We build optical inspection cells, in which a camera or tool sweeps over parts fixed to a table.
We need an XY gantry with a short vertical tool slide, to stand inside our guarded cells. We expect to take 50 a year.

1. Travel: 500 mm along the scan axis, 500 mm along the step axis, 50 mm vertically.
2. Speed: 2 m/s scanning, 1 m/s stepping, 0.25 m/s vertically.
3. Payload: 10 kg on the slide, with its centre of mass up to 50 mm in front of the mounting face.
4. Duty: a full-width scan reaching 2 m/s every 5 s, over two shifts.
5. Scans feed a line camera, so speed must be even. The scan guide must need no relubrication.
6. Both horizontal axes must know their position at switch-on without a homing run. Our controller reads BiSS-C.
7. Parts 120 mm tall must pass under everything that moves, with the slide raised.
8. Room: at most 1250 mm wide, 950 mm deep and 550 mm high. The floor takes 400 kg.
9. An emergency stop must bring every axis to rest within 0.25 s. The load must not fall if power or air fails.
10. If an axis runs into its end at full speed and payload, nothing may break. End-of-travel cut-off must work without the controller.
11. Our cabinet supplies 70 V DC, up to 10 A peak per motor drive, 24 V, 5 V, and dry filtered air at 5.5 bar, at most 30 l/min. It holds enough reserve air for a stop.
12. The room is at 20 °C, give or take 5 °C. Nothing may bind.
13. Fixtures bolt to the table with M6 at 22 points on our drawing. Tools use M4 in three columns 22 mm apart and four rows 25 mm apart. Lamps need M5 points on a 25 mm grid on the moving head.

---

## What the payload does to each axis

I allow 7.7 kg for the scanning carriage with its slide, so 17.7 kg moves in X when loaded. About 40 kg moves in Y. Both are estimates to be weighed.

- **X:** 200 N / 17.7 kg = 11.3 m/s². Reaching 2 m/s takes 0.18 s and 177 mm, so a 500 mm pass has room to speed up and brake.
- **Y:** 400 N / 40 kg = 10 m/s². Stopping from 1 m/s takes 0.1 s and 50 mm.
- **Z:** the load and the moving half-kilogram weigh 103 N.

## A fixed table under a moving bridge

Moving the table as well would need floor space beyond its own travel. I keep the parts still and move a bridge over them. Pillars 155 mm high put the lowest moving piece 147 mm above the table.

| Choice | Taken | Alternative, and why it loses |
|---|---|---|
| Base, 1000 x 800 x 100 mm | granite, 244 kg | steel of that size weighs 628 kg, over the floor limit |
| Scan guide | air bearing | ball rails need grease and add ball ripple |
| Step guide | two size 20 ball rails | air would add guide faces and air use to an axis that only steps |
| X and Y drive | ironless linear motors | a screw of 20 mm lead turns at 6,000 rpm for 2 m/s; iron-core motors cog |
| Step drive | a motor at each end | one motor at one end must drag the far end through the bridge |
| Bridge | aluminium tube, 11.5 kg | a solid granite bar of the same outline weighs about 37 kg and cuts Y acceleration by over a third |

The tube is 100 x 148 mm outside. With the loaded carriage at mid-span it bends by 174 N x 838³ / (48 x 69,000 x 14.0 million) = 0.002 mm.

## Letting the bridge grow and yaw

A 5 °C change makes the aluminium grow about 0.07 mm more than the granite over 838 mm. Bolted rigidly, it could push with about 30 kN if nothing gave, against rail blocks rated 7.2 kN.

So the bridge hangs at its four corners on spring-steel leaves with 10 mm free length. The right front has one solid leaf, 3.42 mm thick, which fixes X. The other three corners have packs of nine leaves. Splitting the same thickness into nine cuts bending stiffness by 9² = 81, to about 1.5 kN/mm per pack. Heat then loads the two left packs with roughly 200 N together. In an X crash the solid leaf takes about 4 kN. At some 120 kN/mm it bends 0.03 mm, with 4,000 x 5 / 31.2 = 640 MPa, so it needs a hard temper. If it gives way, the end plates at the struck end close a 0.3 mm gap and bear on their Y carriage.

## Keeping air under every pad

Five porous graphite pads on ball studs set the carriage's position, three in front and two on top. Two 25 mm pistons press from behind with 270 N each at 5.5 bar. A 16 mm piston presses from below with 110 N.

The rear pistons load the upper front pads with 171 N each and the lower one with 198 N. The payload's moment about the top pads is 98 N x 143 mm = 14 N m. Over the 120 mm between the front rows, that moves 117 N downward. The bottom piston, 53 mm behind the top pads, moves 49 N back up. Before the carriage's own weight the loads become about 137 N and 266 N, against ratings of 280 N and 420 N.

The preload also bends the carriage, so every pad swivels or tilts with its piston.

## Motor heat and the vertical load

A full pass uses 200 N for 0.35 s. Repeated every 5 s, that is 200 x √(0.35/5) = 53 N effective, against 58 N rated.

In Z, two air cylinders pull up with 55 N each, 110 N in all, and a regulator in the supply cabinet sets them to the load. The 115 N peak motor then only accelerates it. A spring-applied 150 N brake holds the full 103 N without air or power. Two preloaded miniature rails guide the slide.

## Running out of travel

| Axis | Work ends | Switch opens | Stop touches |
|---|---|---|---|
| X and Y, from middle | 250 mm | 253 mm | 260 mm |
| Z, beyond stroke | 0 | 0.7 mm | 1.5 mm |

The normally closed switches go straight to the drives. They end the thrust but can't stop a fast axis in the space left, so absorbers take the energy.

- **X:** ½ x 17.7 x 2² + 200 N x 12 mm = 37.8 J, into one 40 J absorber in the carriage's edge.
- **Y:** 20 + 400 N x 12 mm = 24.8 J, into two 20 J absorbers. With the carriage at one end, the nearer takes about 15 J.
- **Z:** ½ x 10.5 x 0.25² + 115 N x 2.5 mm = 0.62 J, into two polyurethane buffers.

## Pieces for fifty machines a year

This volume doesn't repay moulds or dies. Plates and blocks are shaped so that their related bores and seats can be cut in one set-up.

| Pieces | Material | Process |
|---|---|---|
| Base, pillars, side beams | granite | bought drilled and lapped |
| Bridge beam | aluminium 6061-T6 tube | sawn, machined, hard-anodised, ground to size |
| Carriage plates, Y carriages, end plates | 6061-T6 | milled |
| Z base, housing and table | 6061-T6 | milled |
| Z yoke | aluminium 7075-T6 | milled |
| Leaves and their clamp bars | stainless spring steel 301 | laser-cut; bars also drilled |
| Trays, panel, shelf, brackets | aluminium 5052-H32 | laser-cut, bent |
| Inserts, feet, lock nuts, couplers | stainless steel 303 | turned |

Motors, rails, encoders, pads, cylinders, brake, absorbers, switches, connectors and fittings are bought. X and both Y sides have absolute BiSS-C readheads.

## Lines that roll with the axes

Power, signal and air lines start at a panel at the right rear. A flat two-layer band rolls beside the right beam, its inner layer bent to a 67 mm centre-line radius. Its outer layer goes on along the bridge to the carriage, rolling there at only 33 mm. Two 8-hour shifts bring some 11,500 scans a day. Life at that radius isn't shown: the band's maker must confirm it, or the carriage's shelf must rise. Y leads unplug at the mouth of a box on the bridge, X and Z leads at the carriage, so a motor can be changed without opening the band.

## Building it and reaching it later

1. Bond the inserts, bolt up the granite, and align rails, scales and tracks.
2. Fit track and scale to the beam, then slide the carriage on. It wraps round the beam, so this must come before the end plates.
3. Fit end plates, leaves and Y carriages, then lower the bridge onto its blocks.
4. Lay the band and tubes before closing their clamps.
5. With air on, set the pads from outside and lock them. The Z slide will cover part of their lock nuts.
6. Build the Z slide on the bench and screw it on from the front.

## Check against the brief

1. Travel: met, 500 x 500 x 50 mm.
2. Speed: acceleration distance is met; speeds under load are to be tested.
3. Payload: met at rest. At peak force in all axes I estimate up to 330 N and 540 N on the front pads for some 20 ms, over their ratings, and an upper pad can lose its load. Z must accelerate gently while X and Y are at their peak, also in an emergency stop. This stays open until the loads are reworked with that limit; if a pad still exceeds its rating or loses its load, the pads and preload pistons must grow. To be tested.
4. Duty: not settled. 53 N of 58 N is little reserve on an estimated mass, without the band's drag; both must be measured. Ramps at 160 N would lower it to 48 N, but leave only about 60 mm of the pass at 2 m/s.
5. No relubrication: met. Even speed: to be tested.
6. Position at switch-on: met in X and Y.
7. Clearance: met, 147 mm.
8. Room: met, about 1114 x 861 x 484 mm. Mass: met by estimate, 350 kg.
9. Stop: met by calculation, 0.18 s at worst, if the cabinet's relay and drives react within 0.07 s. Holding: met, 150 N against 103 N. If only the air fails, a pressure switch in the cabinet must set the brake.
10. Crash: energy is met in Y. X has only 2 J spare, so weigh the carriage first: above 18.8 kg loaded it needs a larger absorber. The Z buffers are to be tested. The air films close in a loaded X crash and can close in a loaded Y crash, so the slide must come off afterwards and the pads be inspected and reset. The crash loads on pads and studs must be worked out before release. Survival is to be tested. Independent cut-off: met, provided that the cabinet's drives have limit inputs.
11. Supply: voltage and current are met; air use is to be tested. The cabinet must also hold the regulator for the balance air.
12. Temperature: met, 0.07 mm of the 0.3 mm gap.
13. Mounting: met, with 22 M6, 12 M4, and 30 M5 on top of the head, though leads and air tubes cross there. The slide covers most of the 41 in front. Its housing stands 3.5 mm before the tool face, so a tool wider than 62 mm needs a 4 mm spacer.

Volume: met with these processes. Cost: not costed.

design.py (build123d, millimetres) builds the pieces and their assembly, and ends with product, the parts list, where each made piece names the folder of its shop programs. Its other words: bodies: what moves as one, the first standing still; joins: how the copies of a body hold; joints: a tree, each at 0 in the pose drawn; stops: copies that meet at the end of a range; cables: drawn only; order: each copy with the way it comes from, and how far; show: about six seconds of the product at work; carries: the load of its use; yearly: how many are made in a year; spec: the ratings, loads, sizes and flows of such a product; drives: what moves each axis; tools: tool points with their payload; tolerances: datums, sizes and fits that matter, by piece. Part 1 of 4:

FILE: design.py
"""Granite H-gantry: two linear motors on ball rails in Y, an air-bearing carriage in X, a counterbalanced slide in Z."""
import math
from collections import defaultdict

from build123d import *


# ---- Axes
Y_POSE, X_POSE = 47, -2
Y_REACH, X_REACH, Z_STROKE, Z_OVER = 260, 260, 50, 1.5

# ---- Threads: pitch, clearance hole, counterbore, cap head, key
METRIC = {3: (0.5, 3.4, 6.5, 5.5, 2.5), 4: (0.7, 4.5, 8, 7, 3), 5: (0.8, 5.5, 9.5, 8.5, 4), 6: (1, 6.6, 11, 10, 5), 8: (1.25, 9, 15, 13, 6), 10: (1.5, 11, 18, 16, 8)}
DOWEL_D, DOWEL_L, DOWEL_HOLE, DOWEL_DRILL = 6, 16, 9, 5.8
DOWEL_TIGHT, DOWEL_FREE = 5.98, 6.03  # reamed for an m6 pin: pressed into one piece, a slip fit in the other
DOWEL_SLOT = (8, 6.05)  # takes the second pin of a pair whatever their pitch
LEAD_IN = 0.4

# ---- Granite frame
BASE_W, BASE_D, BASE_H, STONE_EDGE = 1000, 800, 100, 1.5
FOOT_D, FOOT_H, FOOT_STUD, FOOT_FLATS = 25, 8, 18, 22
PILLAR_W, PILLAR_D, PILLAR_H, PILLAR_Y = 72, 125, 155, 190
SIDE_H = 75
SIDE_X = (BASE_W - PILLAR_W) / 2
TABLE_Z = FOOT_H + BASE_H
SIDE_Z = TABLE_Z + PILLAR_H
SIDE_TOP = SIDE_Z + SIDE_H
BOLT_YS, BOLT_SINK = (-38, 38), 30  # two tie bolts through each pillar
INSERTS = {4: (7.8, 12), 5: (9.4, 14), 6: (9.4, 16), 10: (17, 24)}  # thread: diameter, length
INSERT_SUNK, BOND = 0.3, 0.1
TABLE_HOLES = ([(x, y) for x in (-350, 350) for y in (-350, -250, -50)] + [(x, y) for x in (-250, 250) for y in (-350, -250, -150, 50)]
               + [(-95, y) for y in (-357, -257, -40, 60)] + [(67, -315), (67, -215), (-135, -198), (185, -198)])

# ---- Size 20 profile rail with short blocks
RAIL_X, RAIL_L, RAIL_W, RAIL_H, RAIL_SINK, RAIL_PITCH = 450, 760, 20, 15.5, 8.5, 60
RAIL_HOLES = [(0, RAIL_PITCH * k) for k in range(-6, 7)]
BLOCK_TOP, BLOCK_W, BLOCK_L, BLOCK_Y, BLOCK_SCREW = 28, 42, 48, 62, 16

# ---- Ironless linear motors
TRACK_T, TRACK_H, TRACK_SPINE, YOKE_T, TRACK_SINK = 21, 50, 11, 4.5, 4.5
MAGNET_T, MAGNET_W, POLE_PITCH = 3.2, 13, 15
MODULES = {120: (-285, 285), 150: (-150, 0, 150)}  # length: centres along a track
Y_TRACK_Z, X_TRACK_Z = 43, -45  # lower edge, on the side beam and on the bridge
COIL_L, COIL_HEAD_W, COIL_HEAD_H, COIL_T, COIL_DROP, COIL_SINK = 138, 16, 8.5, 4.2, 42, 5
COIL_Z = TRACK_H + 1 + COIL_HEAD_H / 2  # the coil's screws, over the track's lower edge
COIL_SCREWS = (-45, -15, 15, 45)
TRACK_TAP_END, TRACK_TAP = 22.5, 8  # an M4 thread in the underside, near each end of a module

# ---- Absolute encoders
SCALE_L, SCALE_W, SCALE_T, SCALE_CLAMP_L = 600, 10, 0.3, 20
READ_L, READ_W, READ_H, READ_SCREW, RIDE = 36, 16.5, 17.2, 12, 0.8
READ_BACK = SCALE_T + RIDE + READ_H
X_SCALE_Z, Y_SCALE_X = 33, 30  # over the bridge's middle; outboard of the rail

# ---- Y stops
STOP_T, STOP_L, STOP_Y = 25, 26, 377
SHOCK_X, SHOCK_Z, SHOCK_D = -14, 324, 12  # from the beam's inner face; over the floor
STOP_SPAN, STOP_SCREWS, STOP_SINK, STOP_BUMPER = (-48, 10), [(0, -14), (0, -37)], 6, -25  # heights from the shock absorber
BUMPER_D, BUMPER_L = 13, 21  # in X and Y they bear only toward the end of the absorbers' stroke

# ---- X stops: an absorber lies in each edge of the carriage's front plate, near the loaded carriage's centre of mass, and strikes the end plate
X_SHOCK_D, X_SHOCK_L, X_SHOCK_THREAD, X_SHOCK_STROKE = 16, 86, 56, 12  # M16 x 1; its whole length, that of its thread
X_SHOCK_CAP, X_SHOCK_COLLAR, X_SHOCK_FLATS = (12, 6), (20, 2), 13  # diameter and length of cap and collar; for a spanner
X_SHOCK_Y, X_SHOCK_Z, X_SHOCK_WALL = 24, 34.5, 3  # behind the tool face; height; wall round its thread

# ---- Bridge: a 6 x 4 x 1/2 inch tube, machined outside. Its bearing faces are brought to size after hard-anodising
BEAM_L, BEAM_D, BEAM_H, BEAM_BORE, BEAM_TAP = 840, 100, 148, (76.2, 127), 13
BEAM_WALL = (BEAM_D - BEAM_BORE[0]) / 2
BEAM_Z = 341
RELIEF_X, RELIEF_Z, RELIEF_DEPTH = 372, (-25, 26), 1
TOP_RELIEF_W, TOP_RELIEF_DEPTH = 38, 0.5
BEAM_SPARES = [(x, z) for x in (352, 362) for z in (-67, -46, 36, 58)] + [(372, 36), (382, 36)]
END_X, END_W, END_T, END_TOP, END_SINK = 425, 34, 24, 74, 5.5  # END_X: the end plate's outer edge
END_SCREWS = [(x, z) for x in (-28, -12) for z in (-67.5, 0, 67.5)]
END_DOWELS, END_BUMPERS, END_TIE = [(-22, -40), (-22, 40)], [(0, -58), (0, 60)], (-18, 0)

# ---- Leaf flexures inside the end plates
LEAF_X, LEAF_Z, LEAF_W, LEAF_FREE = -6, 20, 16, 10  # seat from the plate's edge, middle height, width, free length
LEAF_T, LEAF_PACK = 3.42, 9  # one solid leaf at the right front, in line with the X motor and buffers; packs as thick at the other three corners
LEAF_BAR_L, LEAF_BAR_T, LEAF_SCREW = 34, 3.42, 9
LEAF_M, LEAF_SCREW_L, LEAF_TAP = 5, 14, 8.5  # thread and length of the class 10.9 screws, depth of their holes
NOSE_GAP = 0.3  # so far a leaf bends in a crash before the end plate bears on the Y carriage
LEAF_GRIP = (LEAF_FREE + LEAF_BAR_L) / 2
LEAF_L = LEAF_FREE + 2 * LEAF_BAR_L

# ---- Y carriage, measured from the top of the blocks over the rail's middle
SEAT_Z = SIDE_TOP + BLOCK_TOP - BEAM_Z
NOSE_X, TONGUE_X = END_X + NOSE_GAP - RAIL_X, END_X + LEAF_X + LEAF_T - RAIL_X
ARM_X, ARM_TOP, SLOPE_X, BAR_X, BAR_TOP, BAR_CORNER, BAY_X, BAY_R = -19, 46, (-21, 20.5), 56, 26, 18, 23, 9
ARM_Y = BLOCK_Y + BLOCK_L / 2
BLOCK_SEATS = {-BLOCK_SCREW: 39, BLOCK_SCREW: 19}  # x: height of the screw's seat
HANGER_SCREWS, HANGER_SEAT = [(46, y) for y in (-62, 0, 62)], 18
Y_COIL_X = BASE_W / 2 + TRACK_T / 2 - RAIL_X
Y_COIL_Z = Y_TRACK_Z + COIL_Z - SIDE_H - BLOCK_TOP
HANGER_X, HANGER_H = (39, Y_COIL_X - COIL_HEAD_W / 2), 9
Y_READ_SCREWS, Y_READ_SEAT = [(Y_SCALE_X, -READ_SCREW), (Y_SCALE_X, READ_SCREW)], 20
ARM_HOLES, ARM_SPARES, ARM_TIES = [(-13, 7), (7, 7)], [(-8, 21), (28, 20)], [(33, -66), (33, 66)]

# ---- X carriage, measured from the middle of the bridge's section
FILM, PLATE_GAP = 0.01, 1  # air under the pads; room under the plates
CAR_W, CAR_TOP, CAR_LOW, CAR_FRONT, CAR_BACK = 210, 100, -76, -87, 77
INNER_Y, INNER_Z = BEAM_D / 2 + PLATE_GAP, BEAM_H / 2 + PLATE_GAP
FRONT_T, TOP_T = -CAR_FRONT - INNER_Y, CAR_TOP - INNER_Z
FRONT_SKIN, CHANNEL_Y, LEDGE_Y, CHANNEL_Z = 9, 13, 20, (-46, 43)  # what three depths of pocket leave of the front plate
LAND_X, CABLE_WAY = 84, 20
X_SHOCK_OUT = END_X - END_W - X_REACH - CAR_W / 2  # so far an absorber stands out of the carriage's edge
WINDOW = (70, 17)
GRID, GRID_Z, GRID_Y = 25, 7, -35  # the tool faces' M5 grid
FRONT_GRID = {3: (0, 2, 3), 2: (0, 1, 2), 1: (2, 3), 0: (0, 1, 2, 3), -1: (0, 1, 2, 3), -2: (0, 1, 2, 3), -3: (1, 2, 3)}  # row: columns to each side
TOP_GRID = {0: (1, 2, 3), 1: (1, 2, 3, 4), 2: (1, 2, 3, 4), 3: (1, 2, 3, 4)}
FRONT_SPARES, TOP_SPARES = [(x, z) for x in (-98, 98) for z in (-54, -18, 82)], [(x, y) for x in (-125, 125) for y in (-10, 15)]
EDGE_SPARES, LOW_SPARES, CROWN_SPARES = [(x, z) for x in (-99, 99) for z in (54, 69)], [(x, z) for x in (-58, 58) for z in (-67, -52)], [(-44, 31), (44, 31)]
FRONT_SCREWS, FRONT_DOWELS, FRONT_SINK, PLATE_SINK = [(x, z) for x in (-85, -30, 30, 85) for z in (82, 94)], [(-62, 91), (62, 91)], 4, 5
WING_X, WING_Y, TOP_SKIN = 148, 3, 8
RIB_X, TOP_BAY_Y, WING_BAY = (40, 70), (-16, 46), (106, 3)  # two ribs of full depth carry the preload across the top plate
TOP_SCREWS, TOP_DOWELS = [(x, 70) for x in (-95, -42, 0, 42, 95)] + [(x, 57) for x in (-42, 0, 42)], [(-68, 62), (68, 62)]
REAR_T, REAR_HEAD, REAR_KNEE, REAR_LOW = 16, 16, 34, -86  # the knee leaves 20 to the tray arms when the buffers touch
REAR_WINDOWS = [[(-16, 5), (16, 5), (16, 48), (-16, 48)], [(-12, -62), (12, -62), (50, -10), (-50, -10)]]
SHOE_W, SHOE_Y, SHOE_PAD_Y, SHOE_PORT_Z, SHOE_SCREWS = 56, -2, 18, -83, [(x, -80.5) for x in (-20, 0, 20)]
KEEPER_X, KEEPER_W, KEEPER_L, KEEPER_H, KEEPER_SCREWS = 99, 12, 62, 10, (10, 27)
COIL_BAR_Z, COIL_BAR_SCREWS = (6, 23), [(x, z) for x in (-95, 95) for z in (10.5, 18.5)]
COIL_BAR_T = -CAR_FRONT - BEAM_D / 2 - (TRACK_T + COIL_HEAD_W) / 2 - CHANNEL_Y
READ_BAR_L, READ_BAR_SCREW, READ_BAR_T = 92, 41, -CAR_FRONT - BEAM_D / 2 - READ_BACK - CHANNEL_Y
SIDE_TIES, SIDE_STRAP, STRAP_SCREW = [(9.5, 84), (9.5, 54)], (8, 33), 5.5  # on the front plate's edges

# ---- Air bearing. The preload bends the carriage by up to 1.9 mrad, so no pad is rigid in it: five swivel on ball studs, which also set
FRONT_PADS, TOP_PADS, REAR_PADS = [(-72, 60), (72, 60), (0, -60)], [(-117, -35), (117, -35)], [(-56, 16), (56, 16)]
PAD, PAD_H, LONG_PAD, LONG_PAD_H = (50, 25, 6.5), 13, (75, 25, 6.5), 20  # length, width, corner; height
PAD_PORT, PAD_PLAY, PAD_SET, BARB_L = 9, 0.5, 1, 7  # a wall PAD_PLAY away keeps a pad from turning; PAD_SET: room behind it
BALL_D, BALL_SUNK, STUD_D, STUD_PITCH, STUD_GRIP = 7, 2, 8, 0.5, 8
NUT_D, NUT_T, NUT_SEAT_D, NUT_PIN_D, NUT_PINS = 22, 4, 24, 3, [(-7.5, 0), (7.5, 0)]
CARBON, PLENUM, PAD_HEAD = (50, 25, 6), (40, 14, 5), (54, 28, 8)  # the rear pistons' faces: length, width, corner
CARBON_T, PLENUM_T, PAD_HEAD_L, PAD_RIM = 4, 0.5, 7, 0.5
PISTON_D, PISTON_PLAY, PISTON_L = 25, 0.05, 13  # 270 N at 550 kPa
PISTON_BACK = 0.1  # so far a rear piston can retreat, as set with the front studs: the coil stays clear of its magnets
GROOVE_DEPTH, GROOVE_Z, GROOVE_W, SEAL_CORD = 1.25, 9.5, 2, 1.5  # squeezes the O-ring by 17%
DISC_D, DISC_T, DISC_HEAD = 30, 2.5, (33, 4.5)  # the bottom piston's face; diameter and depth of its head
FEED_D, FEED_W, FEED_DEPTH = 19, 3.2, 0.3  # a ring groove and a cross groove feed the disc, which is bonded to the lands between them
LOW_PISTON_D, LOW_PISTON_L, LOW_GROOVE_Z, LOW_PISTON_BACK = 16, 9, 6, 0.4  # 110 N at 550 kPa
WING_PORT, WING_POCKET = (140, -12), (145.5, (-38.5, -4))  # the pocket holds a top pad's tube
BRANCH_AT, DROP_HOLE, SPLITTER_AT, SPLITTER_SCREW = (75, 53), (-16, 58), (-14, 2.5), 18

# ---- Z slide, measured from the carriage's face, level with the middle of the bridge's section
Z_BASE_W, Z_BASE_T, Z_BASE_LOW, Z_BASE_SINK, Z_FLOOR = 128, 19, -58, 8, 9
Z_BASE_SCREWS = [(s * 2 * GRID, GRID_Z + row * GRID) for s in (-1, 1) for row in (-2, 2, 3)]
Z_ELBOW, Z_OUTLET, Z_BARB = (-27, -7), (-54, 91), -120  # the barb leans aside and leaves the base's screw free
HOUSING_W, HOUSING_IN, HOUSING_LIP, HOUSING_D, HOUSING_Z, ROOF_T, LIP_T = 140, 46, 31, 26, (-33, 52), 4, 3
HOUSING_SCREWS, HOUSING_TIE = [(x, z) for x in (-50.5, 50.5) for z in (4, 40)], (40, -32)
SLIDE_W, SLIDE_Z, SLIDE_BACK, SLIDE_FACE, SLIDE_SINK = 80, (-58, 44), -34, -41.5, 4
ROOF_FACE = SLIDE_FACE + 1.5  # a tool plate passes in front of the roof
SLIDE_HOLES = [(x, z) for x in (-22, 0, 22) for z in (-50, -25, 0, 25)]
# Two size 9 miniature rails on the table run in long preloaded blocks beside the coil. Together these bear 8 kN and 37 N m;
# the magnets pull with 410 N, and 10 kg at 50 before the table tip it with 7 N m
GUIDE_X, GUIDE_H, GUIDE_SEAT, GUIDE_SHOULDER, GUIDE_FLOAT = 35.5, 10, 1, 1.2, 0.3  # the left guide lies against shoulders, the right is set to it
Z_RAIL_Z, Z_RAIL_L, Z_RAIL_W, Z_RAIL_H, Z_RAIL_SINK, Z_RAIL_HOLES = -11.5, 100, 9, 6.5, 3.5, [(0, 20 * k) for k in range(-2, 3)]
Z_BLOCK_Z, Z_BLOCK_L, Z_BLOCK_W, Z_BLOCK_SINK, Z_BLOCK_HOLES = -37, 39.9, 20, 4.5, [(x, y) for x in (-7.5, 7.5) for y in (-8, 8)]
Z_POCKET_X, SLIDE_RIB = GUIDE_X - Z_BLOCK_W / 2, GUIDE_SEAT - Z_BASE_T - GUIDE_H
EAR_X, EAR_T, Z_BUFFER_D, Z_BUFFER_L = (26, 37), 5, 8, 6  # two ears of the table run between buffers, which can give 2.5
STOP_BAY_Z = (SLIDE_Z[1] - EAR_T - Z_STROKE - Z_OVER - Z_BUFFER_L, SLIDE_Z[1] + Z_OVER + Z_BUFFER_L)
Z_DUCT_Z, Z_DUCT_W, Z_DUCT_FLOOR = 18, 15, 5.5  # takes the encoder's lead under the right ear
Z_MOTOR_X, Z_MOTOR_W, Z_COIL_Z, Z_MAGNET_Z, BRAKE_X, BRAKE_W = 7, 36, -31, -6, -18.25, 13.5
Z_UNIT_SCREWS, Z_MAGNET_SCREWS = (-16, 16), (-40, 40)
BLADE_X, BLADE_Z, BLADE_SCREWS = -19.6, -6, [(4.6, -34), (4.6, 38)]
CYLINDER_X, CYLINDER_Y, CYLINDER_D, CYLINDER_PLAY, CYLINDER_FLOOR, CYLINDER_NOSE = 59.5, -34.5, 14, 0.1, 8, 8
CYLINDER_BORE, CYLINDER_STROKE, CYLINDER_CAP, CYLINDER_PISTON = 12, 60, 7, 6  # the pistons never reach the caps
CYLINDER_PORT, CYLINDER_BARB, TUBE_SLOT = (10.5, 4.5), 13, 5.5  # the rod-end elbow: reach and height; its barb's end
CYLINDER_LOCKS, ROD_OUT, ROD_THREAD = [(s * CYLINDER_X, 48.5) for s in (-1, 1)], 13, 9
COUPLER_D, COUPLER_L, COUPLER_STUD, COUPLER_TAP = 9, 18, 10, 9
YOKE_H, YOKE_W, YOKE_SCREWS = 5, 10, [(-29.5, CYLINDER_Y), (29.5, CYLINDER_Y)]
Z_READ_AT, Z_READ_SCREW = (SLIDE_W / 2 + 5.3, -20), 6
SLEEVE_Y, SLEEVE_L, MOTOR_SLEEVE, ENCODER_SLEEVE = -24.5, 15, (-11.5, 6, 4), (3.5, 4.5, 2.5)  # x, neck, bore

# ---- Limit switches: a normally closed inductive switch for each end of each axis. It opens when its flag reaches the middle of its
# active face, and stays open to the end of the stop's stroke
LIMIT_AT, Z_LIMIT_AT = 253, 0.7  # where they open: from mid-travel in X and Y, beyond the stroke in Z
SWITCH_L, SWITCH_W, SWITCH_H, SWITCH_SCREWS = 30, 10, 6, (8, 18)  # in X and Y; screws from the active face's middle
Z_SWITCH_L, Z_SWITCH_W, Z_SWITCH_H, Z_SWITCH_SCREW = 16, 8, 4.7, 7
X_SWITCH_X, X_SWITCH_Z, X_SWITCH_TIES = 90, 24, [(x, 54) for x in (-5, 55)]  # on the back of the carriage
X_FLAG_W, X_FLAG_END, X_FLAG_SCREWS = 10, -12, (-28, -17)  # on the rear end plates, from their outer edge
Y_SWITCH_X, Y_SWITCH_YS = 44, (-43, 32)  # under the right coil hanger
Y_FLAG = (7.938, 25, 11.112)  # 5/16 x 7/16 inch bar, on the side beam behind the magnet track
Z_SWITCH_X, Z_SWITCH_SEAT, Z_SWITCH_PLAY, Z_SWITCH_SINK = -sum(EAR_X) / 2, 4.7, 0.3, 2.2  # in a groove under the table's left ear, which is their flag
JUNCTION = (16, 12, 8)  # joins the leads of the Z readhead and both Z switches to one cable

# ---- Cable hardware
SHEET, THIN_SHEET, BLADE_T, SHELF_T, PLATE_T = 2.28, 1.52, 1.21, 3.04, 7.94
TRAY_Z, TRAY_W, TRAY_FRONT, TRAY_SCREWS, TRAY_SCREW_Z = 241, 93, -298, (-110, 20, 170, 320), 273
TRAY_TOP = TRAY_Z + SHEET
BAND_X, BAND_Y, BAND_T, LANE = 557, 116, 9, 5.3  # the Y band's x, the X band's y, thickness of a layer, pitch of its seven lanes
CLAMP_W, CLAMP_IN, CLAMP_SCREW, CLAMP_ROUND, CLAMP_PAD_T, CLAMP_PAD_L = 56, 44, 25, 1.5, 3, 24
TRAY_CLAMP = (207, 28, 21.4, (-95, 0, 95))  # length, height, depth of the channel, screws along it; each clamp squeezes its band by 0.5
MOVING_CLAMP = (56, 27, 21.4, (-20, 20))
BRIDGE_CLAMP = (50, 18, 12.9, (-17, 17))
CARRIAGE_CLAMP = (50, 13, 8.6, (-17, 17))
TRAY_CLAMP_Y, MOVING_CLAMP_Y, BRIDGE_CLAMP_X, CARRIAGE_CLAMP_X = 164, -37, 10, -41
GRIP_Y = MOVING_CLAMP_Y + 3  # the moving clamp grips behind this line; before it the plate is open, and the band bends down freely
Y_LOOP = Y_POSE + GRIP_Y - (Y_REACH + Y_POSE) / 2
X_LOOP = -312
BAND_PLUGS = {"Motor": (0, 3), "Encoder": (4, 5)}  # the inner layer's two plugs, with their first and last lanes
BAND_SOCKET_Y, BAND_PLUG_L, BAND_PLUG_H, BAND_PLUG_NOSE, BAND_SOCKET_SCREW = 76, 16, 10, 6, 11
LATCH_W, LATCH_T, LATCH_Y, LATCH_GAP, HOOK_Y, HOOK_H = 4, 1.2, (-9, 4), 0.3, 2, 0.5  # the plug's latch arm and its hook
PANEL_X, PANEL_Y, PANEL_W, PANEL_H = 546, 394, 86, 124
PANEL_ROWS, PANEL_COLUMNS = (37, 60, 83, 106), {"A": -18, "E": 21}
SPARE_W, SPARE_H, SPARE_FOOT, TRAY_SPARE_FOOT = 78, 31, 9.5, 15
DSUB = {"A": (39.2, 33.3, 26.1), "E": (30.8, 25, 17.8)}  # IEC 60807 D-sub shells: flange, screw pitch, outside of the pin shell
SHELL_H, SHELL_R, CUTOUT_ROOM, CUTOUT_H = 9.2, 3, 2.7, 11.4  # openings for rear mounting: 28.8 and 20.5 by 11.4
HOOD_L, POST_H = 42, 4.8
PLUG_ENTRY = {"A": 5, "E": 8.5}  # an encoder plug takes the limit switches' leads too
MANIFOLD_L, MANIFOLD_W, MANIFOLD_H, PORT_Z, PORT_PITCH, MANIFOLD_SCREW, FITTING_L = 78, 15, 17, 10, 13, 19.5, 14
MANIFOLD_Y, MANIFOLD_AT = PANEL_Y - THIN_SHEET - MANIFOLD_W / 2, (62.5, 119)  # on the tray, against the panel; on the carriage
PANEL_SCREW_X, PANEL_SCREW_Z, MANIFOLD_REBATE = 35, 13, 2  # the panel is screwed to the manifold beside its flanges, which then take the plugs' push and pull
PANEL_HOLE = 3.6  # ISO 273 coarse for M3, as the manifold seats on both sides of the foot's bend
CABLE_ARM_X, CABLE_ARM_D, CABLE_ARM_H, CABLE_ARM_SCREWS = (ARM_X, 15), 30, 13, [(-3, 96), (-3, 109)]
DECK_Z = CABLE_ARM_H + PLATE_T
BOX_X, BOX_Y, BOX_WALL, BOX_H, BOX_SCREW_IN = (2, 135), (ARM_Y, 157), 7.5, 33, 4
LONG_WALL, SHORT_WALL = BOX_X[1] - BOX_X[0], BOX_Y[1] - BOX_Y[0] - BOX_WALL
X_TRAY_Z, X_TRAY_Y, TRAY_ARM_X, TRAY_ARM_T, TRAY_ARM_FOOT = 11, (79, 154), 381, 12, 10
RAMP_L, RAMP = 45, 10  # the tray's left end lifts the leads over the rail
TRAY_ARM_SCREWS, X_TRAY_SCREWS = (-29, -16), (96, 108)
SHELF_Z, SHELF_END, SHELF_SCREWS, SHELF_TIE = 92, 72, [(x, 80.5) for x in (-78, -54, 54)], (-76, 146)
TRAY_EARTH, PANEL_EARTH, PLATE_EARTH, SHELF_EARTH = (581, 356), (-6, 25), (9, 143), (47, 132)  # earth studs
RIGHT_TRACK_EARTH, LEFT_TRACK_EARTH, X_TRAY_EARTH, PLATE_BOND = (513, 262), (513, 350), (396, 138), (-5, 144)
TRACK_EARTH_Y, EARTH_TIES = MODULES[120][1] + 60 - TRACK_TAP_END, [(x, TABLE_Z - 16) for x in (270, -90, -450)]
LUG_T, LUG_L, LUG_D, WASHER_T = 0.8, 14, 4.4, 0.5  # their ring terminals and toothed washers
SHELF_ROWS, SHELF_COLUMNS = (47, 71), {"A": 102.5, "E": 139}  # X plugs in below, Z above

# Bent pieces: thickness, the flat part's x and y, and flanges as (edge, from, to, straight length, angle). The inside radius is the thickness.
Y_TRAY = (SHEET, (2 * SHEET, TRAY_W - 2 * SHEET), (TRAY_FRONT, BASE_D / 2), [("-x", TRAY_FRONT, BASE_D / 2, 37, 90), ("+x", TRAY_FRONT, BASE_D / 2, 14, 90)])
X_TRAY = (SHEET, (-BEAM_L / 2, BEAM_L / 2), (X_TRAY_Y[0] + 2 * SHEET, X_TRAY_Y[1] - 2 * SHEET), [("-y", -BEAM_L / 2, BEAM_L / 2, 9, 90), ("+y", -BEAM_L / 2, BEAM_L / 2, 14, -90), ("-x", 90, 144, RAMP_L, RAMP)])
PANEL = (THIN_SHEET, (2 * THIN_SHEET - PANEL_W / 2, PANEL_W / 2 - 2 * THIN_SHEET), (2 * THIN_SHEET, PANEL_H), [("-y", -39, 39, 17, 90), ("-x", 4, PANEL_H, 14, 90), ("+x", 4, PANEL_H, 14, 90)])
SPARE, TRAY_SPARE = ((THIN_SHEET, (2 * THIN_SHEET - w / 2, w / 2 - 2 * THIN_SHEET), (2 * THIN_SHEET, SPARE_H), [("-y", -35, 35, foot + 2.5, 90), ("-x", 4, SPARE_H, 12, 90), ("+x", 4, SPARE_H, 12, 90)])
                     for w, foot in ((SPARE_W, SPARE_FOOT), (PANEL_W, TRAY_SPARE_FOOT)))
SHELF = (SHELF_T, (-88, SHELF_END), (CAR_BACK + 2 * SHELF_T, 158), [("-x", 85, 158, 15, 25), ("-y", -86, -42, 15, -90), ("-y", 42, SHELF_END, 15, -90)])
PLUG_BRACKET = (THIN_SHEET, (-38, 38), (2 * THIN_SHEET, 57), [("-y", -35, 35, 12, 90)])
BLADE = (BLADE_T, (0, 8.2), (-50, 50), [("-x", -50, 50, 10.5, 90)])

CUT = Mode.SUBTRACT
UP, DOWN = (Align.CENTER, Align.CENTER, Align.MIN), (Align.CENTER, Align.CENTER, Align.MAX)
WAYS = {"+x": (1, 0, 0), "-x": (-1, 0, 0), "+y": (0, 1, 0), "-y": (0, -1, 0), "+z": (0, 0, 1), "-z": (0, 0, -1)}


# ======== Features

def about(size, middle=0):
    return middle - size / 2, middle + size / 2


def on(side, level, points):
    """Places on the face that looks toward side, z pointing out of it. A point gives the other two coordinates."""
    k = "xyz".index(side[1])
    return [Plane((*p[:k], level, *p[k:]), WAYS["+y" if k == 0 else "+x"], WAYS[side]).location for p in points]


def block(x, y, z, mode=Mode.ADD, r=0, along="z"):
    """A rectangle extruded between two limits on each axis; r rounds the corners that run along that axis."""
    plane, u, v, w = {"x": (Plane.YZ, y, z, x), "y": (Plane.ZX, z, x, y), "z": (Plane.XY, x, y, z)}[along]
    with BuildSketch(plane.offset(min(w))) as outline:
        with Locations((sum(u) / 2, sum(v) / 2)):
            Rectangle(abs(u[1] - u[0]), abs(v[1] - v[0]))
        if r:
            fillet(outline.vertices(), r)
    extrude(outline.sketch, abs(w[1] - w[0]), plane.z_dir, mode=mode)


def prism(plane, corners, length, mode=Mode.ADD, r=0):
    with BuildSketch(plane) as outline:
        with BuildLine():
            Polyline(*corners, close=True)
        make_face()
        if r:
            fillet(outline.vertices(), r)
    extrude(outline.sketch, length, plane.z_dir, mode=mode)


def oblong(places, sizes, depth, play=0, mode=CUT):
    """A rounded rectangle, from each place down its z."""
    length, width, r = sizes
    for place in places:
        with BuildSketch(Plane(place)) as outline:
            RectangleRounded(length + 2 * play, width + 2 * play, r + play)
        extrude(outline.sketch, depth, -Plane(place).z_dir, mode=mode)


def half_section(corners):
    """A sketch of (radius, z) corners, to be revolved."""
    with BuildSketch(Plane.XZ) as section:
        with BuildLine():
            Polyline(*corners, close=True)
        make_face()
    return section.sketch


def bored(places, d, depth):
    with Locations(*places):
        Cylinder(d / 2, depth, align=DOWN, mode=CUT)


def sunk(places, corners):
    with BuildPart(mode=Mode.PRIVATE) as cutter:
        revolve(half_section([(0, 0), *corners]), Axis.Z)
    with Locations(*places):
        add(cutter.part, mode=CUT)


def blind(places, d, depth, drill, drilled):
    sunk(places, [(d / 2, 0), (d / 2, -depth), (drill / 2, -depth), (drill / 2, -drilled), (0, -drilled - 0.3 * drill)])


def tapped(places, m, depth, drilled=None):
    """Blind threads, with the tap drill's run-out and point."""
    blind(places, m, depth, m - METRIC[m][0], drilled or depth + 2 * METRIC[m][0])


def reamed(places, d):
    blind(places, d, DOWEL_HOLE, DOWEL_DRILL, DOWEL_HOLE + 1)
    lead_in(places, d)


def lead_in(places, d):
    sunk(places, [(d / 2 + LEAD_IN, 0), (d / 2 - 0.1, -LEAD_IN - 0.1), (0, -LEAD_IN - 0.1)])


def counterbored(places, m, sink, depth):
    _, hole, bore, *_ = METRIC[m]
    sunk(places, [(bore / 2, 0), (bore / 2, -sink), (hole / 2, -sink), (hole / 2, -depth), (0, -depth)])


def countersunk(places, m, depth):
    hole, head = METRIC[m][1] / 2, 1.12 * m  # ISO 10642
    sunk(places, [(head, 0), (hole, hole - head), (hole, -depth), (0, -depth)])


def folded(t, x, y, flanges):
    """A sheet with its underside on z = 0, and its flanges."""
    block(x, y, (0, t))
    for edge, start, end, length, angle in flanges:
        out, up = Vector(WAYS[edge]), Vector(0, 0, math.copysign(1, angle))
        level = (x if edge[1] == "x" else y)[edge[0] == "+"]
        middle = (start + end) / 2
        centre = Vector(*((level, middle) if edge[1] == "x" else (middle, level)), t / 2) + up * 1.5 * t
        ray = [Vector(0, -1).rotate(Axis.Z, abs(angle) * share) for share in (0, 0.5, 1)]
        leg = Vector(length, 0).rotate(Axis.Z, abs(angle))
        with BuildSketch(Plane(centre, out, out.cross(up))) as section:
            with BuildLine():
                ThreePointArc(*(p * t for p in ray))
                ThreePointArc(*(p * 2 * t for p in ray))
                Line(ray[0] * t, ray[0] * 2 * t)
                Polyline(ray[2] * t, ray[2] * t + leg, ray[2] * 2 * t + leg, ray[2] * 2 * t)
            make_face()
        extrude(section.sketch, (end - start) / 2, both=True)


def d_shape(plane, shell, length, mode=Mode.ADD, wider=0, height=None):
    """A D-sub's rounded trapezoid, so much wider than the outside of its pin shell."""
    height = height or SHELL_H + wider
    r, slant = SHELL_R + min(wider, 0) / 2, height * math.tan(math.radians(10))
    x = (DSUB[shell][2] + wider) / 2 + r / math.tan(math.radians(40)) - r
    prism(plane, [(-x, height / 2), (slant - x, -height / 2), (x - slant, -height / 2), (x, height / 2)], length, mode, r)


def dsub_cutouts(places, shell, t):
    """Panel openings for IEC 60807 D-sub connectors that are mounted from behind."""
    for place in places:
        d_shape(Plane(place), shell, -t, CUT, CUTOUT_ROOM, CUTOUT_H)
        bored([place * Pos(s * DSUB[shell][1] / 2, 0) for s in (-1, 1)], 3.2, t)


def insert_holes(places, m):
    d, length = INSERTS[m]
    bored(places, d + 2 * BOND, length + INSERT_SUNK)


def grid(rows, first):
    return [(c * GRID, first + row * GRID) for row, columns in rows.items() for c in sorted({s * c for c in columns for s in (-1, 1)})]


# ======== Patterns that two pieces share

PILLARS = [(x, y) for x in (-SIDE_X, SIDE_X) for y in (-PILLAR_Y, PILLAR_Y)]
TIE_BOLTS = [(x, y + dy) for x, y in PILLARS for dy in BOLT_YS]
BASE_INSERTS = {6: on("+z", BASE_H, TABLE_HOLES), 10: on("-z", 0, PILLARS)}
BOX_WALLS = {LONG_WALL: [Pos(sum(BOX_X) / 2, BOX_Y[1] - BOX_WALL / 2)],
             SHORT_WALL: [Pos(BOX_X[0] + SHORT_WALL / 2, BOX_Y[0] + BOX_WALL / 2), Pos(BOX_X[1] - BOX_WALL / 2, BOX_Y[0] + SHORT_WALL / 2) * Rot(0, 0, 90)]}
BOX_SCREWS = [tuple((wall * Pos(s * (length / 2 - BOX_SCREW_IN), 0)).position)[:2] for length, walls in BOX_WALLS.items() for wall in walls for s in (-1, 1)]
MANIFOLD_PORTS = [(k * PORT_PITCH, PORT_Z) for k in range(-2, 3)]
MANIFOLD_SCREWS = [(-MANIFOLD_SCREW, 0), (MANIFOLD_SCREW, 0)]
PANEL_SCREWS = [(s * PANEL_SCREW_X, PANEL_SCREW_Z) for s in (-1, 1)]
Z_BLOCK_SCREWS, Z_RAIL_SCREWS = ([(s * GUIDE_X + x, level + z) for s in (-1, 1) for x, z in holes] for level, holes in ((Z_BLOCK_Z, Z_BLOCK_HOLES), (Z_RAIL_Z, Z_RAIL_HOLES)))
Z_POCKET_SCREWS = [(x, Z_COIL_Z + z) for x in (BRAKE_X, Z_MOTOR_X) for z in Z_UNIT_SCREWS]
MAGNET_PLATE_SCREWS = [(Z_MOTOR_X, Z_MAGNET_Z + z) for z in Z_MAGNET_SCREWS]
Z_READ_SCREWS = [(Z_READ_AT[0], Z_READ_AT[1] + s * Z_READ_SCREW) for s in (-1, 1)]
BLADE_AT = on("+y", SLIDE_BACK, [(BLADE_X, BLADE_Z)])[0]
SHOCK_LOCK = on("+z", STOP_SPAN[1], [(SHOCK_X, 0)])
WING_PORTS = [(s * WING_PORT[0], WING_PORT[1]) for s in (-1, 1)]
FRONT_PINS, TOP_SOCKETS = on("+y", FRONT_T, FRONT_DOWELS), on("-y", -INNER_Y, [(x, z - CAR_TOP) for x, z in FRONT_DOWELS])
TOP_PINS, REAR_SOCKETS = on("-z", -TOP_T, TOP_DOWELS), on("+z", INNER_Z, [(x, y - INNER_Y) for x, y in TOP_DOWELS])
Z_GALLERY = on("-x", -Z_BASE_W / 2, [(Z_ELBOW[1], Z_OUTLET[1])])
X_SWITCHES = [p * Rot(0, 0, 180) for p in on("+y", REAR_T, [(s * X_SWITCH_X, X_SWITCH_Z) for s in (-1, 1)])]
Y_SWITCHES = [p * Rot(0, 0, 180) for p in on("-z", -HANGER_H, [(Y_SWITCH_X, y) for y in Y_SWITCH_YS])]
Z_SWITCH_ZS = (SLIDE_Z[1] - EAR_T - Z_STROKE - Z_LIMIT_AT, SLIDE_Z[1] + Z_LIMIT_AT)
Z_SWITCHES = [p * Rot(0, 0, a) for p, a in zip(on("-y", -Z_SWITCH_SEAT, [(Z_SWITCH_X, z) for z in Z_SWITCH_ZS]), (0, 180))]
Z_SWITCH_SCREWS = [(Z_SWITCH_X, z - s * Z_SWITCH_SCREW) for s, z in zip((-1, 1), Z_SWITCH_ZS)]
JUNCTION_AT = (ENCODER_SLEEVE[0], Z_DUCT_Z)


def switch_screws(places, level=0):
    return [p * Pos(0, y, level) for p in places for y in SWITCH_SCREWS]


def module_screws(length):
    return [(k * (length / 2 - POLE_PITCH), TRACK_SPINE / 2) for k in (-1, 0, 1)]


def track_taps(length):
    return on("-z", 0, [(s * (length / 2 - TRACK_TAP_END), -TRACK_T / 2) for s in (-1, 1)])


def track_screws(level):
    return [(centre + u, level + z) for length, centres in MODULES.items() for centre in centres for u, z in module_screws(length)]


def side_inserts(tray):
    return {4: on("+x", PILLAR_W / 2, track_screws(Y_TRACK_Z) + [(y, TRAY_SCREW_Z - SIDE_Z) for y in TRAY_SCREWS if tray]),
            5: on("+z", SIDE_H, [(RAIL_X - SIDE_X, y) for _, y in RAIL_HOLES]) + on("-x", -PILLAR_W / 2, [(y, SHOCK_Z - SIDE_Z + z) for y in (-STOP_Y, STOP_Y) for _, z in STOP_SCREWS]),
            10: on("-z", 0, [(0, y) for x, y in TIE_BOLTS if x > 0])}


def clamp_screws(clamp, x=0, y=0, across=False):
    points = [(s * CLAMP_SCREW, along) for s in (-1, 1) for along in clamp[3]]
    return [(x + v, y + u) if across else (x + u, y + v) for u, v in points]


def both_edges(points):
    return on("-x", -CAR_W / 2, points) + on("+x", CAR_W / 2, points)


def beam_ends(points):
    points = [(s * (END_X + x), z) for s in (-1, 1) for x, z in points]
    return on("-y", -BEAM_D / 2, points) + on("+y", BEAM_D / 2, points)


BEAM_THREADS = {4: on("-y", -BEAM_D / 2, track_screws(X_TRACK_Z)) + on("+y", BEAM_D / 2, [(s * TRAY_ARM_X, z) for s in (-1, 1) for z in TRAY_ARM_SCREWS]),
                5: beam_ends([p for p in END_SCREWS if not p[1]])}
BEAM_CORNER_THREADS = beam_ends([p for p in END_SCREWS if p[1]])
BEAM_SPARE_THREADS = on("-y", -BEAM_D / 2, [(s * x, z) for s in (-1, 1) for x, z in BEAM_SPARES])


# ======== Frame. The granite comes sawn, drilled and lapped from a stone works; the maker bonds its own inserts.

def make_granite_base():
    with BuildPart() as base:
        Box(BASE_W, BASE_D, BASE_H, align=UP)
        chamfer(base.edges(), STONE_EDGE)
        counterbored(on("-z", 0, TIE_BOLTS), 10, BOLT_SINK, BASE_H)
        for m, places in BASE_INSERTS.items():
            insert_holes(places, m)
    return base.part


def make_granite_pillar():
    with BuildPart() as pillar:
        Box(PILLAR_W - 2, PILLAR_D, PILLAR_H, align=UP)
        chamfer(pillar.edges(), STONE_EDGE)
        bored(on("+z", PILLAR_H, [(0, y) for y in BOLT_YS]), 12, PILLAR_H)
    return pillar.part


def side_beam(tray):
    with BuildPart() as beam:
        Box(PILLAR_W, BASE_D, SIDE_H, align=UP)
        chamfer(beam.edges(), STONE_EDGE)
        for m, places in side_inserts(tray).items():
            insert_holes(places, m)
    return beam.part


def make_right_side_beam():
    return side_beam(tray=True)


def make_left_side_beam():
    return side_beam(tray=False)


INSERT_GROOVES, INSERT_GROOVE = (0.25, 0.6), (1.5, 0.4)  # keys for the epoxy: places as shares of the length; width, depth


def make_insert(m):
    d, length = INSERTS[m]
    with BuildPart() as insert:
        Cylinder(d / 2, length, align=DOWN)
        chamfer(insert.edges().filter_by(GeomType.CIRCLE), LEAD_IN)
        for share in INSERT_GROOVES:
            top, root = -share * length, d / 2 - INSERT_GROOVE[1]
            revolve(half_section([(root, top), (d, top), (d, top - INSERT_GROOVE[0]), (root, top - INSERT_GROOVE[0])]), Axis.Z, mode=CUT)
        Hole(m / 2)
    return insert.part


def stud(m, length):
    """A threaded stud below z = 0, with its relief groove and chamfer."""
    pitch = METRIC[m][0]
    root, relief = m / 2 - 0.7 * pitch, math.ceil(2 * pitch)
    revolve(half_section([(0, 0), (root, 0), (root, -relief), (m / 2, -relief), (m / 2, m / 2 - root - length), (root, -length), (0, -length)]), Axis.Z)


def make_foot():
    with BuildPart() as foot:
        with BuildSketch():
            Circle(FOOT_D / 2)
            Rectangle(FOOT_FLATS, FOOT_D + 1, mode=Mode.INTERSECT)
        extrude(amount=FOOT_H)
        stud(10, FOOT_STUD)
    return foot.part


def rail_section(play, width=RAIL_W, h=RAIL_H, groove=2.7, edge=0.8):
    w, waist = width / 2 + play, width / 2 - groove + play
    half = [(w, -play), (w, 0.4 * h), (waist, 0.55 * h), (waist, 0.65 * h), (w, 0.8 * h), (w, h - edge + play), (w - edge, h + play)]
    return half + [(-x, z) for x, z in reversed(half)]


def make_profile_rail():
    with BuildPart() as rail:
        prism(Plane.XZ.offset(-RAIL_L / 2), rail_section(0), RAIL_L)
        counterbored(on("+z", RAIL_H, RAIL_HOLES), 5, RAIL_SINK, RAIL_H)
    return rail.part


def make_rail_block():
    with BuildPart() as runner:
        block(about(BLOCK_W), about(29), (6, BLOCK_TOP))
        block(about(BLOCK_W - 1), about(BLOCK_L), (6, BLOCK_TOP - 1), r=1.5, along="y")  # end caps and wipers
        prism(Plane.XZ.offset(-BLOCK_L), rail_section(0.04), 2 * BLOCK_L, CUT)
        bored(on("+z", BLOCK_TOP, [(x, 0) for x in BLOCK_SEATS]), 5, 7.5)
    return runner.part


def make_magnet_track(length):
    with BuildPart() as track:
        block(about(length), (-TRACK_T, 0), (0, TRACK_H))
        block(about(length), (YOKE_T - TRACK_T, -YOKE_T), (TRACK_SPINE, TRACK_H), CUT)
        poles = length // POLE_PITCH
        with Locations((0, -TRACK_T / 2, TRACK_H - 0.5)):
            with GridLocations(POLE_PITCH, TRACK_T - 2 * YOKE_T - MAGNET_T, poles, 2):
                Box(MAGNET_W, MAGNET_T, 31, align=DOWN)
        counterbored(on("-y", -TRACK_T, [(k * POLE_PITCH - length / 2, TRACK_SPINE / 2) for k in range(1, poles)]), 4, TRACK_SINK, TRACK_T)
        bored(track_taps(length), 4, TRACK_TAP)
    return track.part


def make_motor_coil():
    with BuildPart() as coil:
        Box(COIL_L, COIL_HEAD_W, COIL_HEAD_H)
        block(about(COIL_L), about(COIL_T), (-COIL_DROP, 0))
        counterbored(on("-y", -COIL_HEAD_W / 2, [(x, 0) for x in COIL_SCREWS]), 3, COIL_SINK, COIL_HEAD_W)
    return coil.part


def make_scale(length=SCALE_L, width=SCALE_W):
    with BuildPart() as tape:
        Box(length, width, SCALE_T, align=UP)
    return tape.part


def make_scale_clamp():
    with BuildPart() as clamp:
        block((-2, SCALE_CLAMP_L), about(SCALE_W), (0, 0.9))
        block((-2, 0.1), about(SCALE_W), (0, SCALE_T), CUT)
    return clamp.part


def make_readhead():
    with BuildPart() as head:
        block(about(READ_L), about(READ_W), (-READ_H, 0), r=1.5)
        block(about(10), about(8), (-READ_H, 0.3 - READ_H), CUT)  # optical window
        bored(on("+z", 0, [(-READ_SCREW, 0), (READ_SCREW, 0)]), 3, 7.5)
    return head.part

def make_stop_block():
    with BuildPart() as stop:
        block((-STOP_T, 0), about(STOP_L), STOP_SPAN)
        fillet(stop.edges().filter_by(Axis.Y).group_by(Axis.X)[0], 4)
        bored(on("+y", STOP_L / 2, [(SHOCK_X, 0)]), SHOCK_D, STOP_L)  # M12 x 1
        bored(SHOCK_LOCK, 4, STOP_SPAN[1])  # a set screw keeps the absorber's setting
        tapped(on("+y", STOP_L / 2, [(SHOCK_X, STOP_BUMPER)]) + on("-y", -STOP_L / 2, [(SHOCK_X, STOP_BUMPER)]), 4, 8)
        counterbored(on("-x", -STOP_T, STOP_SCREWS), 5, STOP_SINK, STOP_T)
    return stop.part


def make_shock_absorber():
    with BuildPart() as shock:
        revolve(half_section([(0, 0), (4, 0), (5, 1), (5, 8), (2, 8), (2, 20), (SHOCK_D / 2, 20), (SHOCK_D / 2, 84), (5, 84), (5, 86), (6, 86), (6, 96), (0, 96)]), Axis.Z)
        block(about(1.2), about(14), (94, 96), CUT)  # adjusting slot
    return shock.part


def make_x_shock_absorber():
    """z = 0 is the cap's face. The cap ends its stroke on the hexagon, and the collar seats on the carriage's edge"""
    (cap_d, cap_l), (collar_d, collar_l) = X_SHOCK_CAP, X_SHOCK_COLLAR
    r, nose, collar, end = X_SHOCK_D / 2, cap_l + X_SHOCK_STROKE, X_SHOCK_OUT - collar_l, X_SHOCK_OUT + X_SHOCK_THREAD
    with BuildPart() as shock:
        revolve(half_section([(0, 0), (cap_d / 2 - 1, 0), (cap_d / 2, 1), (cap_d / 2, cap_l), (2, cap_l), (2, collar), (collar_d / 2, collar), (collar_d / 2, X_SHOCK_OUT),
                              (r, X_SHOCK_OUT), (r, end), (4.5, end), (4.5, X_SHOCK_L), (0, X_SHOCK_L)]), Axis.Z)
        hexagon(X_SHOCK_FLATS, nose, collar - nose)
    return shock.part


def make_bumper():
    with BuildPart() as bumper:
        Cylinder(BUMPER_D / 2, BUMPER_L, align=UP)
        fillet(bumper.edges().sort_by(Axis.Z)[-1], 1.5)
        Cylinder(2, 6, align=DOWN)
    return bumper.part


# ======== Limit switches. Each lies on z = 0, with its active face over the origin and its lead toward +y

def make_limit_switch():
    with BuildPart() as switch:
        block(about(SWITCH_W), (-SWITCH_W / 2, SWITCH_L - SWITCH_W / 2), (0, SWITCH_H), r=1)
        countersunk(switch_screws([Pos()], SWITCH_H), 3, SWITCH_H)
    return switch.part


def make_z_limit_switch():
    with BuildPart() as switch:
        block(about(Z_SWITCH_W), (-Z_SWITCH_W / 2, Z_SWITCH_L - Z_SWITCH_W / 2), (0, Z_SWITCH_H), r=1)
        bored(on("-z", 0, [(0, Z_SWITCH_SCREW)]), 3, Z_SWITCH_H)
    return switch.part


def make_x_limit_flag():
    with BuildPart() as flag:
        block((X_SWITCH_X + LIMIT_AT - END_X, X_FLAG_END), about(X_FLAG_W), (0, THIN_SHEET), r=1)
        bored(on("+z", THIN_SHEET, [(x, 0) for x in X_FLAG_SCREWS]), METRIC[3][1], THIN_SHEET)
    return flag.part


def make_y_limit_flag():
    with BuildPart() as flag:
        Box(*Y_FLAG, align=UP)
    return flag.part


def make_z_junction():
    with BuildPart() as junction:
        block(about(JUNCTION[0]), about(JUNCTION[1]), (0, JUNCTION[2]), r=1)
        bored(on("-z", 0, [(0, 0)]), 3, 6)
    return junction.part


# ======== Bridge

def make_bridge_beam():
    with BuildPart() as beam:
        with BuildSketch(Plane.YZ):
            Rectangle(BEAM_D, BEAM_H)
            Rectangle(*BEAM_BORE, mode=CUT)
        extrude(amount=BEAM_L / 2, both=True)
        block((-RELIEF_X, RELIEF_X), (-BEAM_D / 2, RELIEF_DEPTH - BEAM_D / 2), RELIEF_Z, CUT, 12, "y")
        block(about(BEAM_L), about(TOP_RELIEF_W), (BEAM_H / 2 - TOP_RELIEF_DEPTH, BEAM_H / 2), CUT)
        tapped(BEAM_SPARE_THREADS, 3, 6)
        for m, places in BEAM_THREADS.items():
            bored(places, m, BEAM_WALL)
        tapped(BEAM_CORNER_THREADS, 5, BEAM_TAP)
        bored(beam_ends(END_DOWELS), DOWEL_TIGHT, BEAM_WALL)
        lead_in(beam_ends(END_DOWELS), DOWEL_TIGHT)
    return beam.part


def make_end_plate():
    with BuildPart() as plate:
        block((-END_W, 0), about(END_T), (-BEAM_H / 2, END_TOP))
        fillet(plate.edges().filter_by(Axis.Y).group_by(Axis.X)[0], 4)
        block((LEAF_X, 0), about(LEAF_W + 2), about(LEAF_L + 4, LEAF_Z), CUT, 3.5, "x")  # the leaf's seat
        block((LEAF_X - LEAF_BAR_T - 1, 0), about(LEAF_W + 2), (LEAF_Z - LEAF_FREE / 2, LEAF_Z + LEAF_L / 2 + 2), CUT, 3.5, "x")  # room for it to bend
        tapped(on("+x", LEAF_X, [(0, LEAF_Z - LEAF_GRIP + s * LEAF_SCREW) for s in (-1, 1)]), LEAF_M, LEAF_TAP)
        sunk(on("-y", -END_T / 2, END_SCREWS), [(4.6, 0), (4.6, -END_SINK), (2.75, -END_SINK), (2.75, -END_T), (0, -END_T)])
        socket, slot = on("+y", END_T / 2, END_DOWELS)
        bored([socket], DOWEL_FREE, END_T)
        lead_in([socket], DOWEL_FREE)
        bored([slot], DOWEL_DRILL, END_T)
        with BuildSketch(Plane(slot)):
            SlotOverall(*DOWEL_SLOT, rotation=90)
        extrude(amount=-DOWEL_HOLE, mode=CUT)
        tapped(on("-x", -END_W, END_BUMPERS), 4, 8)
        tapped(on("+z", END_TOP, [END_TIE]) + on("-y", -END_T / 2, [(x, X_SWITCH_Z) for x in X_FLAG_SCREWS]), 3, 6)
    return plate.part


def make_mirrored_end_plate():
    with BuildPart() as plate:
        mirror(make_end_plate(), about=Plane.XZ)
    return plate.part


def leaf(t):
    """The solid leaf takes the X thrust and twists as the bridge yaws; the packs give way to yaw and growth. 0.1 between the Y motors takes 5 N"""
    with BuildPart() as spring:
        block(about(LEAF_W), about(LEAF_L), (0, t), r=3)
        bored(on("+z", t, [(0, a * LEAF_GRIP + b * LEAF_SCREW) for a in (-1, 1) for b in (-1, 1)]), METRIC[LEAF_M][1], t)
    return spring.part


def make_flexure_leaf():
    return leaf(LEAF_T)


def make_flexure_pack_leaf():
    return leaf(LEAF_T / LEAF_PACK)


def make_flexure_clamp_bar():
    with BuildPart() as bar:
        block(about(LEAF_W), about(LEAF_BAR_L), (0, LEAF_BAR_T), r=3)
        countersunk(on("+z", LEAF_BAR_T, [(0, -LEAF_SCREW), (0, LEAF_SCREW)]), LEAF_M, LEAF_BAR_T)
    return bar.part


def make_y_carriage():
    top = END_TOP - SEAT_Z
    with BuildPart() as carriage:
        block((ARM_X, BAR_X), (-ARM_Y, ARM_Y), (0, ARM_TOP))
        chamfer(carriage.edges().filter_by(Axis.Z).group_by(Axis.X)[-1], BAR_CORNER)
        block((2 * ARM_X, BAY_X), (BLOCK_L - ARM_Y, ARM_Y - BLOCK_L), (0, top), CUT, BAY_R)
        for y in (-BLOCK_Y, BLOCK_Y):
            block((NOSE_X, 0), about(END_T, y), (0, top))
            block((TONGUE_X, 0), about(LEAF_W, y), (0, LEAF_BAR_L))  # carries the leaf
            tapped(on("-x", TONGUE_X, [(y, LEAF_BAR_L / 2 + s * LEAF_SCREW) for s in (-1, 1)]), LEAF_M, LEAF_TAP, 12)
        with BuildSketch(Plane.XZ) as slope:
            Polygon((SLOPE_X[0], top), (SLOPE_X[1], BAR_TOP), (BAR_X, BAR_TOP), (BAR_X, top), align=None)
            fillet(slope.vertices().group_by(Axis.Y)[0].sort_by(Axis.X)[0], 9)
        extrude(amount=ARM_Y, both=True, mode=CUT)
        for x, seat in BLOCK_SEATS.items():
            counterbored(on("+z", top, [(x, -BLOCK_Y), (x, BLOCK_Y)]), 5, top - seat, top)
        counterbored(on("+z", BAR_TOP, HANGER_SCREWS), 5, BAR_TOP - HANGER_SEAT, BAR_TOP)
        counterbored(on("+z", BAR_TOP, Y_READ_SCREWS), 3, BAR_TOP - Y_READ_SEAT, BAR_TOP)
        tapped(on("+z", BAR_TOP, ARM_TIES), 3, 6)
        for side, level in (("-y", -ARM_Y), ("+y", ARM_Y)):
            tapped(on(side, level, ARM_HOLES), 4, 11.5)
            tapped(on(side, level, ARM_SPARES), 3, 6)
    return carriage.part


def make_coil_hanger():
    with BuildPart() as hanger:
        block(HANGER_X, about(COIL_L - 2), (-HANGER_H, 0))
        bored(on("+z", 0, HANGER_SCREWS), 5, HANGER_H)
        tapped(on("+x", HANGER_X[1], [(y, Y_COIL_Z) for y in COIL_SCREWS]), 3, 6.5)
        bored(switch_screws(Y_SWITCHES), 3, HANGER_H)
    return hanger.part


def make_readhead_spacer():
    with BuildPart() as spacer:
        block(about(READ_L), about(READ_W), (0, BLOCK_TOP - READ_BACK), r=2)
        with Locations((-READ_SCREW, 0), (READ_SCREW, 0)):
            Hole(METRIC[3][1] / 2)
    return spacer.part


# ======== X carriage

def pad_recess(height=PAD_H):
    return height + PAD_SET - PLATE_GAP


def stud_seats(places, thick, height=PAD_H):
    """From a plate's outside: the lock nut's seat and the ball stud's fine thread."""
    sink = thick - pad_recess(height) - STUD_GRIP
    bored(places, NUT_SEAT_D, sink)
    bored(places, STUD_D, sink + STUD_GRIP)


def make_front_plate():
    with BuildPart() as plate:
        block(about(CAR_W), (0, FRONT_T), (CAR_LOW, CAR_TOP))
        fillet(plate.edges().filter_by(Axis.Z).group_by(Axis.Y)[0], 3)
        boss_low, boss_top = about(X_SHOCK_D + 2 * X_SHOCK_WALL, X_SHOCK_Z)
        block(about(CAR_W), (CHANNEL_Y, FRONT_T), (CHANNEL_Z[0], boss_low), CUT)  # passes over the track
        block(about(CAR_W), (X_SHOCK_Y + X_SHOCK_D / 2 + X_SHOCK_WALL, FRONT_T), (0, boss_top), CUT)  # and over the scale
        block(about(2 * LAND_X), (CHANNEL_Y, FRONT_T), (0, CHANNEL_Z[1]), CUT, 7, "y")  # leaves a boss for each absorber
        (pad_x, pad_z), (_, low_z), wall = FRONT_PADS[1], FRONT_PADS[2], PAD[1] / 2 + PAD_PLAY
        block(about(2 * (pad_x + PAD_PLAY) + PAD[0]), (FRONT_T - pad_recess(), FRONT_T), (boss_top, pad_z + wall), CUT, 7, "y")  # room for the pads
        block(about(2 * LAND_X), (FRONT_T - pad_recess(), FRONT_T), (0, pad_z), CUT)
        block(about(2 * LAND_X), (FRONT_T - pad_recess(LONG_PAD_H), FRONT_T), (low_z - wall, 0), CUT, 7, "y")
        with BuildSketch(Plane.XZ.offset(-LEDGE_Y)) as bay:  # and for tubes and leads
            with Locations((0, pad_z + wall)):
                Rectangle(2 * pad_x - PAD[0], 60, align=(Align.CENTER, Align.MAX))
                Rectangle(2 * CABLE_WAY, 37)
            fillet(bay.vertices(), 7)
        extrude(amount=-FRONT_T, mode=CUT)
        for s in (-1, 1):  # lightening, and the way of the lower pad's tube
            prism(Plane.XZ.offset(-FRONT_SKIN), [(s * 17, -90), (s * LAND_X, -90), (s * LAND_X, 40), (s * 56, 40), (s * 56, 0), (s * 17, 0)], -FRONT_T, CUT, 7)
        block(about(WINDOW[0]), (0, FRONT_T), about(WINDOW[1], X_SCALE_Z), CUT, 3.5, "y")
        stud_seats(on("-y", 0, FRONT_PADS[:2]), FRONT_T)
        stud_seats(on("-y", 0, FRONT_PADS[2:]), FRONT_T, LONG_PAD_H)
        holes = grid(FRONT_GRID, GRID_Z)  # the tool face: 41 x M5
        tapped(on("-y", 0, [p for p in holes if p[1] > CHANNEL_Z[1]]), 5, 11)
        bored(on("-y", 0, [p for p in holes if p[1] < CHANNEL_Z[1]]), 5, CHANNEL_Y)
        tapped(on("-y", 0, FRONT_SPARES), 4, 8)
        tapped(on("-y", 0, EDGE_SPARES), 4, 4.5)
        bored(on("-y", 0, LOW_SPARES), 4, CHANNEL_Y)
        tapped(on("+z", CAR_TOP, CROWN_SPARES), 3, 6)
        counterbored(on("-y", 0, FRONT_SCREWS), 4, FRONT_SINK, FRONT_T)
        counterbored(on("-y", 0, COIL_BAR_SCREWS), 3, 6, CHANNEL_Y)
        bored(both_edges([(X_SHOCK_Y, X_SHOCK_Z)]), X_SHOCK_D, CAR_W / 2 - LAND_X + 7)  # M16 x 1
        reamed(FRONT_PINS, DOWEL_TIGHT)
        tapped(on("+y", CHANNEL_Y, [(-READ_BAR_SCREW, X_SCALE_Z), (READ_BAR_SCREW, X_SCALE_Z)]), 3, 7.5)
        tapped(on("-z", CAR_LOW, [(s * KEEPER_X, y) for s in (-1, 1) for y in KEEPER_SCREWS]), 4, 8.5)
        tapped(both_edges(SIDE_TIES + [(SIDE_STRAP[0], SIDE_STRAP[1] + s * STRAP_SCREW) for s in (-1, 1)]), 3, 6)
    return plate.part
